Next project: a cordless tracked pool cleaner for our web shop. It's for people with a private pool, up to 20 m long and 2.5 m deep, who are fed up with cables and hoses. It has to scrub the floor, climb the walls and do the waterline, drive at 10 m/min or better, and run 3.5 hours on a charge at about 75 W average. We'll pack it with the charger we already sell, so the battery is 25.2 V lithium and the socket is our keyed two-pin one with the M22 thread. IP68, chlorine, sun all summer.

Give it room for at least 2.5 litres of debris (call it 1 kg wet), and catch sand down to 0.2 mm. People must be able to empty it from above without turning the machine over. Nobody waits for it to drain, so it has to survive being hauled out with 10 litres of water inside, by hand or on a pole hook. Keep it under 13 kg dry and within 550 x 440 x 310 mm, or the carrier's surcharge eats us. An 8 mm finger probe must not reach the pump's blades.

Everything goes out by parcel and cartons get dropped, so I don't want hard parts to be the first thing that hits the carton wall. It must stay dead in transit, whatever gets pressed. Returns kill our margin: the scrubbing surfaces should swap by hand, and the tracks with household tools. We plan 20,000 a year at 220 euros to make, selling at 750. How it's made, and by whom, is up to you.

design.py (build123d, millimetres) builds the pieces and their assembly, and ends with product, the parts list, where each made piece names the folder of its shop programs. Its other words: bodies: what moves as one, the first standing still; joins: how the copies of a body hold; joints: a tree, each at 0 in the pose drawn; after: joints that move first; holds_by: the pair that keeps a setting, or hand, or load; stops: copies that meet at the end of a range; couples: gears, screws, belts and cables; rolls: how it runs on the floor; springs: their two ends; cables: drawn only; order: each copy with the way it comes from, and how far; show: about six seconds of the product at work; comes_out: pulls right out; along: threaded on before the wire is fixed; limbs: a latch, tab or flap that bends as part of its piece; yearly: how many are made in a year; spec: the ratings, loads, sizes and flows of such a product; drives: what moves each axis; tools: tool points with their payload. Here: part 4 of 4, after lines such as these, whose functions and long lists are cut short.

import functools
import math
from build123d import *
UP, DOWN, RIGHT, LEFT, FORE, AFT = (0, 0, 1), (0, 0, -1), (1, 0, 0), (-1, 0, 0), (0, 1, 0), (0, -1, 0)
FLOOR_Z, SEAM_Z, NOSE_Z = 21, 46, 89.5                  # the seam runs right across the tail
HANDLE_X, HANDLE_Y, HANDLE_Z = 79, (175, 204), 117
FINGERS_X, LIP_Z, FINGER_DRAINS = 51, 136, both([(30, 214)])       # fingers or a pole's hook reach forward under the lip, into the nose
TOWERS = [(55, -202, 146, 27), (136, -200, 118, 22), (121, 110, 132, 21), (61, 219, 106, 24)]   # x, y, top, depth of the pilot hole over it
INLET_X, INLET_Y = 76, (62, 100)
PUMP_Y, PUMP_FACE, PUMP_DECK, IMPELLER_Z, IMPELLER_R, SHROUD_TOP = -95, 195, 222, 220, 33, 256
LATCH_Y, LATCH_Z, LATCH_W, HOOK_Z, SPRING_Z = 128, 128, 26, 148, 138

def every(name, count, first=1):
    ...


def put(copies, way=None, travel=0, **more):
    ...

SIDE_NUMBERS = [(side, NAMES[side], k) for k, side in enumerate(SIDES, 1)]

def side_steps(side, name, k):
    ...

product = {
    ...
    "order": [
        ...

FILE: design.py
        {"group": "body", "steps": [
            put(["Body-1"]), put(every("Front sensor", 2), path=[[0, -6, 0], [0, 0, -100]]), put(every("Front sensor screw", 2), DOWN, 100),
            {"group": "panel", "steps": [
                put(["Panel board-1"]), put(every("Touch pad", 2), UP, 10), put(["Panel window-1"], UP, 15), put(["Panel potting-1"], in_place="poured")]},
            put(["@panel"], DOWN, 90), put(every("Panel screw", 2), DOWN, 90), put(["Charging socket-1"], AFT, 30), put(["Socket nut-1"], path=[[0, 22, 0], [0, 0, -60]])]},
        put(["@body"], UP, 200), put(every("Body screw", 2 * len(TOWERS)), DOWN, 148),
        put(["Centre support-1"], DOWN, 75), put(every("Support screw", 2), DOWN, 85),
        *(step for numbers in SIDE_NUMBERS for step in side_steps(*numbers)),
        put(["Impeller-1"], UP, 45), put(["Impeller screw-1"], UP, 40), put(["Impeller cover-1"], UP, 85), put(every("Impeller cover screw", 4), UP, 50),
        put(["Foam insert-1"], UP, 40), put(["Outlet surround-1"], UP, 40), put(every("Outlet screw", 2), UP, 55),
        {"group": "filter", "steps": [
            put(["Basket-1"]), put(every("Magnet", 2, 3), UP, 125), put(every("Basket plug", 2), UP, 125), put(["Inlet flap-1"], UP, 100),
            put(["Side mesh-1"], path=[[-5, 0, 0], [0, 0, 120]]), put(["Side mesh-2"], path=[[5, 0, 0], [0, 0, 120]]), put(["Rear mesh-1"], path=[[0, 5, 0], [0, 0, 120]]),
            put(["Latch spring-1"], FORE, 25), put(["Latch-1"], FORE, 25), put(["Latch pin-1"], RIGHT, 140),
            {"group": "lid", "steps": [
                put(["Filter bracket-1"]), put(["Top mesh-1"], UP, 25),
                {"group": "dome", "steps": [put(["Lid-1"]), put(["Fin strip-1"], UP, 15), put(["Brow strip-1"], FORE, 20)]},
                put(["@dome"], UP, 50), put(every("Lid screw", 4), DOWN, 100)]},
            put(["@lid"], turn={"at": [0, LATCH_Y + 3.5, HOOK_Z], "axis": LEFT, "angle": 5}, path=[[0, 4, 0], [0, 0, 30]]), put(["Hinge pin-1"], RIGHT, 80), put(["Hinge pin-2"], LEFT, 80)]},
        put(["@filter"], UP, 250), put(["Port cover-1"], AFT, 30),
        {"group": "key", "steps": [put(["Cap magnet-1"]), put(["Magnetic cap-1"], in_place="poured")]}, put(["@key"], DOWN, 30),      # the cap is press-moulded round its magnet
    ],
    "show": [
        {"move": {"magnetic cap": 8}, "seconds": 0.3},
        {"move": {"roll": 300, "impeller": 2160, "inlet flap": 50}, "seconds": 1.5, "steady": True},
        {"move": {"roll": 0, "impeller": 4320}, "seconds": 1.5, "steady": True},
        {"move": {"inlet flap": 0, "right drain flap": 25, "left drain flap": 25}, "seconds": 0.5},
        {"move": {"filter": 250}, "seconds": 1.2}, {"move": {"latch": 15}, "seconds": 0.4}, {"move": {"lid": 110}, "seconds": 1}],
    "spec": {"size": [492, 395, 272], "grams": 11400, "volts": 25.2, "watts": 75, "ip": 68, "run_hours": 4.0,
             "flows": [{"of": "water", "bar": 0.1, "in": [0, sum(INLET_Y) / 2, FLOOR_Z + 4], "out": [0, PUMP_Y + 16, SHROUD_TOP + 1], "open": {"inlet flap": 50}}],
             # lifted out by its handle with 10 litres of water still inside
             "loads": [{"on": "Body-1", "newtons": 210, "way": FORE, "at": [0, HANDLE_Y[1] + 4, LIP_Z + 4]}]},
}
